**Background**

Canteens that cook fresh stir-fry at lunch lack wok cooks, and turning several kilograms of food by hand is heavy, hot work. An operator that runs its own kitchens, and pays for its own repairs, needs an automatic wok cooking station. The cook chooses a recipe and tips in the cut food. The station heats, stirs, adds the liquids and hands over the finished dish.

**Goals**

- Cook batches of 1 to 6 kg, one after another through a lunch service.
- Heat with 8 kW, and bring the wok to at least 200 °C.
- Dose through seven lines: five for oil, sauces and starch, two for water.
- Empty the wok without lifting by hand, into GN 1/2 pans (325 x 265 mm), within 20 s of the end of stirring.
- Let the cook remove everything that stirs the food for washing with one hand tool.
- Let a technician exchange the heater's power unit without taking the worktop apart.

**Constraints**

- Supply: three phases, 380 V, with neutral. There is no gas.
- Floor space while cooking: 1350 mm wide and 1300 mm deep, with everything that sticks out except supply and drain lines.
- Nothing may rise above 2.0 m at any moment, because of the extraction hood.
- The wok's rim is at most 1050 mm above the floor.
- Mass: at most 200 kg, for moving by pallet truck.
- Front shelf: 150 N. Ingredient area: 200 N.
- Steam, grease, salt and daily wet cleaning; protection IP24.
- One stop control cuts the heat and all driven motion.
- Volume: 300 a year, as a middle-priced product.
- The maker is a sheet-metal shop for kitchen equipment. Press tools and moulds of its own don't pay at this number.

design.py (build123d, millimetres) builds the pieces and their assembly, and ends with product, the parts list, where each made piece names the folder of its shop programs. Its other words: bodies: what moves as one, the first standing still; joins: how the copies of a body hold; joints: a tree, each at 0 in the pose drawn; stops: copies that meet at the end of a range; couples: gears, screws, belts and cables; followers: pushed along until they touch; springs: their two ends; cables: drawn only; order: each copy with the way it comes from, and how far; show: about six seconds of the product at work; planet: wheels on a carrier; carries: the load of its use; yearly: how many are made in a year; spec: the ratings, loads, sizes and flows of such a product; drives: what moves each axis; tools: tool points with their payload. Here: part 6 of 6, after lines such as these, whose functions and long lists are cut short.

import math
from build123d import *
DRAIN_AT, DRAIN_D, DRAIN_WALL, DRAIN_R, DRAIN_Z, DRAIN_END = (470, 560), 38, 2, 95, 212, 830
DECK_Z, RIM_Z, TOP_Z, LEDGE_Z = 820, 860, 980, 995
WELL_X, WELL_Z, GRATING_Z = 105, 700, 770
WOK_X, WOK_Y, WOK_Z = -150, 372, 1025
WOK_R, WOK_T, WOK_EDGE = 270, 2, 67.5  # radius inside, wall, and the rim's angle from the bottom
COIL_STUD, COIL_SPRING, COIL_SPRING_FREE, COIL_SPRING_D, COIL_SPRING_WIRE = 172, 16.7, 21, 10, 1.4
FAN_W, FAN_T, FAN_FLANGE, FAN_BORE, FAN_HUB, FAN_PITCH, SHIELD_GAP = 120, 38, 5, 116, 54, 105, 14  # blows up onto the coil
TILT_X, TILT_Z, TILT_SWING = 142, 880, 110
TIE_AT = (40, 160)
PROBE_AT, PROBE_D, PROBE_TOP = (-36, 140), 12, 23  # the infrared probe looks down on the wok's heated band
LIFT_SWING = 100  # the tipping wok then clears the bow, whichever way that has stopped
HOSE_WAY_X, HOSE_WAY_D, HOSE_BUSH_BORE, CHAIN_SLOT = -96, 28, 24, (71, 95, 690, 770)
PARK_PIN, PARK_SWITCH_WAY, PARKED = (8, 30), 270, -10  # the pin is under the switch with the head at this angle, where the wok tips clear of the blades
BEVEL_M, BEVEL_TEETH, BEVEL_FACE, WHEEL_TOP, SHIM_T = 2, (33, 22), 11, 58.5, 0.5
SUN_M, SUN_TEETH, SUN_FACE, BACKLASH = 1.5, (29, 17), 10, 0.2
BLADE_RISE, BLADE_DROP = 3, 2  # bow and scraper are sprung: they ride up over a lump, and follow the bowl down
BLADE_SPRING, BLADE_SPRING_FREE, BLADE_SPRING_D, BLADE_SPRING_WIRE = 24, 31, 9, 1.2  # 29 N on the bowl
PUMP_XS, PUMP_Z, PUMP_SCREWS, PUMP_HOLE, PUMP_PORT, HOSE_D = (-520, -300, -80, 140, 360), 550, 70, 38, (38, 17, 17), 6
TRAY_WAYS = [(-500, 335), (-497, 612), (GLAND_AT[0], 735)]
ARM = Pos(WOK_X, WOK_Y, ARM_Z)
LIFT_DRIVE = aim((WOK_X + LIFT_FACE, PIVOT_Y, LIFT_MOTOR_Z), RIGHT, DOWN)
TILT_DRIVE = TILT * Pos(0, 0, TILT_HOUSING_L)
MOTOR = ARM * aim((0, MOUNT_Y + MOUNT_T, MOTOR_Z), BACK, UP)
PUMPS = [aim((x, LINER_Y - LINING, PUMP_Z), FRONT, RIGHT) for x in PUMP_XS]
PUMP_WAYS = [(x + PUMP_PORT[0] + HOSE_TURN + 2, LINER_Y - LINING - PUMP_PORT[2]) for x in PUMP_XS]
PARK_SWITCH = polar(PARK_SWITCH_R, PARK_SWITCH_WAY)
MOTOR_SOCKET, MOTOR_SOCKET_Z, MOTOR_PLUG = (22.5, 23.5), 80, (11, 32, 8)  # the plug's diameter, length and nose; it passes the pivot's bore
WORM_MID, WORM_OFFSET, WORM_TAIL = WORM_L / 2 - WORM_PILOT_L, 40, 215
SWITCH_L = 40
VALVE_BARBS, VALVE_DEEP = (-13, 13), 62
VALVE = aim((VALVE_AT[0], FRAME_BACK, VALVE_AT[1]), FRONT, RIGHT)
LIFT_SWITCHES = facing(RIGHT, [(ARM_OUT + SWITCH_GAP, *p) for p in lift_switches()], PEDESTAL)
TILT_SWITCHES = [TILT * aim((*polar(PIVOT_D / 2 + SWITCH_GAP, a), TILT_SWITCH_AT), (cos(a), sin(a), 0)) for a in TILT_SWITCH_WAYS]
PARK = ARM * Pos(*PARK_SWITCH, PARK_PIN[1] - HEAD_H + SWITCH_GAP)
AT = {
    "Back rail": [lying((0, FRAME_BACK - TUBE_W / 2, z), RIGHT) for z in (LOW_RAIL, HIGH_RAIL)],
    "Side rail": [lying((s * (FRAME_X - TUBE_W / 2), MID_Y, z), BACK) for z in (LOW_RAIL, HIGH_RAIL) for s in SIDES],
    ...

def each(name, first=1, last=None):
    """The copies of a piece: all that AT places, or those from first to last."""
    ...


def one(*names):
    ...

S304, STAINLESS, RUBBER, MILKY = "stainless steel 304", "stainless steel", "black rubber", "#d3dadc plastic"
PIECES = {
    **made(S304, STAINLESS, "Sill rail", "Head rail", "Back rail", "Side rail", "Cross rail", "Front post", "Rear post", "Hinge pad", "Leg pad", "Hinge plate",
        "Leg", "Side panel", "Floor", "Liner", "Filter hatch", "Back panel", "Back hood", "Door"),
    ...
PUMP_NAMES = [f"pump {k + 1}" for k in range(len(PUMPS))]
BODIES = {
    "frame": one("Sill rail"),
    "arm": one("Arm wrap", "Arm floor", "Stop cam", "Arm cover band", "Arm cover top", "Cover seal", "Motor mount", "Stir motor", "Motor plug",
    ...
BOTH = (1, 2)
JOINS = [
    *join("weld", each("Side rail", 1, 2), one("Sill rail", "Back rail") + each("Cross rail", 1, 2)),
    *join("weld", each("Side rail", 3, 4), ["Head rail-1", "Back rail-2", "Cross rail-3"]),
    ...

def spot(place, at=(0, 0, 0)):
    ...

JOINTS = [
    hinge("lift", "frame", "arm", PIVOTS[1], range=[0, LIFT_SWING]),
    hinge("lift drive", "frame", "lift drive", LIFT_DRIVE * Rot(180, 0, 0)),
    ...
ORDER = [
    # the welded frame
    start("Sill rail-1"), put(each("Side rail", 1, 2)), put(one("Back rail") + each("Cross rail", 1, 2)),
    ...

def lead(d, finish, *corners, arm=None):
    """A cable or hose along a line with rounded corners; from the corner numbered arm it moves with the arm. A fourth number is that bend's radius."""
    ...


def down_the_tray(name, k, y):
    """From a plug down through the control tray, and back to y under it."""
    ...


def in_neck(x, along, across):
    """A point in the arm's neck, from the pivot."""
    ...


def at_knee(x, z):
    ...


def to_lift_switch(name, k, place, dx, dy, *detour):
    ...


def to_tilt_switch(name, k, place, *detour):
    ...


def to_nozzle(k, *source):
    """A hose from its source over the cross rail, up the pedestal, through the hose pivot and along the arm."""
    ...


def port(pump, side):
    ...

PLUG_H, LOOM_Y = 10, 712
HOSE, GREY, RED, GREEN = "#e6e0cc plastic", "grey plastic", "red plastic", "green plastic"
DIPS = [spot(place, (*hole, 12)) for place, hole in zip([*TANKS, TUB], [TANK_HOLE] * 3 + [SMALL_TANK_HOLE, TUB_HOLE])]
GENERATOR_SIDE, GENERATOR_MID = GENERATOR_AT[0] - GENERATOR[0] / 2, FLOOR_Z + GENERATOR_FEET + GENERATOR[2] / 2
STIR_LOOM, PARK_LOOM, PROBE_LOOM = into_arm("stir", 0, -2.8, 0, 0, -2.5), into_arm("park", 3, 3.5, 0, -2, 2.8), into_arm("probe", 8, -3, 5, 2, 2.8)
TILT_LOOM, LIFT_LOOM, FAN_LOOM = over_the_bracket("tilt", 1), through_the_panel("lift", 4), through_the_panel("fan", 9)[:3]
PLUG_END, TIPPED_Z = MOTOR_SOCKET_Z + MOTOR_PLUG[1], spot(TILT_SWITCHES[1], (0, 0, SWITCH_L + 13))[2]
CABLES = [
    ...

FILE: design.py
    lead(4, GREY, *down_the_tray("generator", 0, 450), (TRAY_WAYS[0][0], 450, GENERATOR_MID), (GENERATOR_SIDE, 450, GENERATOR_MID)),
    lead(5, RUBBER, *LIFT_LOOM, *[spot(LIFT_DRIVE, (WORM_TAIL - 14, WORM_OFFSET - y, WORM_MID)) for y in (68, 30)]),
    lead(5, RUBBER, *TILT_LOOM, *[spot(TILT_DRIVE, (WORM_TAIL - 14, WORM_OFFSET + y, WORM_MID)) for y in (62, 30)]),
    lead(3, RUBBER, *to_lift_switch("down", 5, LIFT_SWITCHES[0], 1.3, -3.6, (WOK_X + 105, 765, TOP_Z + 24), (WOK_X + 105, 690, TOP_Z + 24))),
    lead(3, RUBBER, *to_lift_switch("up", 7, LIFT_SWITCHES[1], 1.3, 3.6)),
    lead(3, RUBBER, *to_tilt_switch("level", 2, TILT_SWITCHES[0])),
    lead(3, RUBBER, *to_tilt_switch("tipped", 6, TILT_SWITCHES[1], (TILT_X - 62, LOOM_Y, TIPPED_Z))),
    lead(3, RUBBER, *FAN_LOOM, *[(WOK_X - x, y, FAN_LOOM[-1][2]) for x, y in ((100, FAN_LOOM[-1][1]), (100, WOK_Y), (FAN_W / 2, WOK_Y))]),
    lead(5, RUBBER, *STIR_LOOM, in_neck(12, 110, 0), *[spot(MOTOR, (*MOTOR_SOCKET, PLUG_END + z)) for z in (33, 0)], arm=len(STIR_LOOM) - 1),
    lead(3, RUBBER, *PARK_LOOM, in_neck(8, 45, 0), in_neck(TIE_AT[0], 105, -19.5), at_knee(TIE_AT[0], 12.5),
        *[spot(ARM, p) for p in ((TIE_AT[0], 148, 12.5), (44.5, 128, 27), (44.5, 10, 27), (38, -22, 44), (*PARK_SWITCH, 44))], spot(PARK, (0, 0, SWITCH_L)),
        arm=len(PARK_LOOM) - 1),
    lead(3, RUBBER, *PROBE_LOOM, in_neck(8, 45, -8), in_neck(PROBE_AT[0], 105, 1), at_knee(PROBE_AT[0], PROBE_TOP + 10),
        *[spot(ARM, (*PROBE_AT, PROBE_TOP + z)) for z in (10, 0)], arm=len(PROBE_LOOM) - 1),
    # the suction hoses end open, just over the bottoms of their vessels
    *[lead(HOSE_D, HOSE, *(way := port(pump, -1)), (way[1][0], way[1][1] - 42, way[1][2]), (*dip[:2], way[1][2], 34), dip) for pump, dip in zip(PUMPS, DIPS)],
    *[to_nozzle(k, *port(pump, 1), (*way, 627)) for k, pump, way in zip(range(2, 7), PUMPS, PUMP_WAYS)],
    *[to_nozzle(k, *[spot(VALVE, (x, 0, z)) for z in (VALVE_DEEP, 230 + x)], (WOK_X + HOSE_WAY_X, 549 - x, 560)) for k, x in enumerate(VALVE_BARBS)],
]

LIFT_TORQUE, TILT_TORQUE = 54, 48
product = {
    "name": "Automatic wok cooking station",
    "yearly": 300,
    "pieces": PIECES,
    "bodies": BODIES,
    "joins": JOINS,
    "joints": JOINTS,
    "stops": [{"joint": "lift", "at": at, "between": ["Stop cam-1", f"Stop bolt-{k}"]} for k, at in zip(BOTH, (0, LIFT_SWING))]
    + [{"joint": "tilt", "at": 0, "between": ["Wok-1", "Hob ring-1"]}]
    + [{"joint": name, "at": at, "between": one(*pieces)} for at in (-BLADE_RISE, BLADE_DROP)
        for name, *pieces in (("bow", "Bow stem", "Bow screw"), ("scraper", "Sleeve screw", "Scraper sleeve"))],
    "followers": [{"joint": name, "between": [blade, "Wok-1"], "toward": 1} for name, blade in (("bow", "Blade-1"), ("scraper", "Blade-3"))],
    "couples": [
        {"follows": "lift drive", "drive": "lift", "between": ["Drive sprocket-1", "Arm sprocket-1"], "belt": "Chain-1"},
        {"follows": "pinion", "drive": "stir", "ratio": -BEVEL_TEETH[0] / BEVEL_TEETH[1], "between": ["Bevel pinion-1", "Bevel wheel-1"]},
        {"follows": "blades", "drive": "stir", "ratio": SUN_TEETH[0] / SUN_TEETH[1], "between": ["Planet gear-1", "Sun gear-1"], "planet": True},
    ],
    "springs": [{"copy": copy, "from": ["frame", spot(place)], "to": ["frame", spot(place, (0, 0, COIL_SPRING))]}
        for copy, place in zip(each("Coil spring"), AT["Coil spring"])]  # they press the coil under the bowl
    + [{"copy": copy, "from": [first, spot(place)], "to": [second, spot(place, (0, 0, BLADE_SPRING))]}
        for copy, place, (first, second) in zip(each("Blade spring"), AT["Blade spring"], (("bow", "blades"), ("head", "scraper")))],
    # Lift and tilt: 0.143 N m x the ratio x 0.4, and for the lift x 25 / 15 x 0.95; the tilt's current limit holds it to the 48 that its worm box bears.
    "drives": [
        {"joint": "lift", "by": ["Lift motor-1", "Lift motor sleeve-1"], "rated": LIFT_TORQUE, "peak": 58, "speed": 18, "brake": True},  # the brake is the self-locking worm
        {"joint": "stir", "by": ["Stir motor-1", "Stir motor shaft-1"], "rated": 21, "peak": 31, "speed": 150, "brake": False},
        {"joint": "tilt", "by": ["Tilt motor-1", "Tilt motor sleeve-1"], "rated": TILT_TORQUE, "peak": TILT_TORQUE, "speed": 20, "brake": True},  # here too
        {"joint": "fan", "by": ["Coil fan-1", "Coil fan rotor-1"], "rated": 0.012, "peak": 0.02, "speed": 16800, "brake": False},
        *[{"joint": name, "by": [f"Pump-{k}", f"Pump rotor-{k}"], "rated": 0.25, "peak": 0.6, "speed": 1800, "brake": False}
            for k, name in enumerate(PUMP_NAMES, 1)],
    ],
    "tools": [{"on": "Wok-1", "at": [WOK_X, WOK_Y, WOK_Z - WOK_R + 40], "payload_kg": 6}],
    "carries": [{"on": ["Shelf-1"], "newtons": 150}, {"on": ["Wok-1"], "newtons": 60}, {"on": ["Grating-1"], "newtons": 200}],
    "cables": CABLES,
    "order": ORDER,
    "show": [
        {"move": {"stir": 360 + PARKED, "fan": 1440, **{name: 720 for name in PUMP_NAMES}}, "seconds": 2, "steady": True},
        {"move": {"lift": LIFT_SWING}, "seconds": 1.2},
        {"move": {"tilt": TILT_SWING}, "seconds": 1.2},
        {"move": {"tilt": 0}, "seconds": 0.8},
        {"move": {"lift": 0}, "seconds": 0.8},
    ],
    "spec": {
        "grams": 146000,
        "volts": 380,
        "watts": 8000,
        "ip": 24,
        "work": [{"drive": name, "by": "motor", "out": name, "travel": travel, "newtons": 1000 * asked, "rated": 1000 * rated}  # N mm, after the gearing
                 for name, travel, asked, rated in (("lift", LIFT_SWING, 24, LIFT_TORQUE), ("tilt", TILT_SWING, 37, TILT_TORQUE))],
        "hot": {"Wok-1": 280},
        "flows": [{"of": "water", "bar": 0, "in": [*DRAIN_AT, WELL_Z - 5], "out": [DRAIN_AT[0], DRAIN_END - 5, DRAIN_Z], "bore": 30}],
    },
}
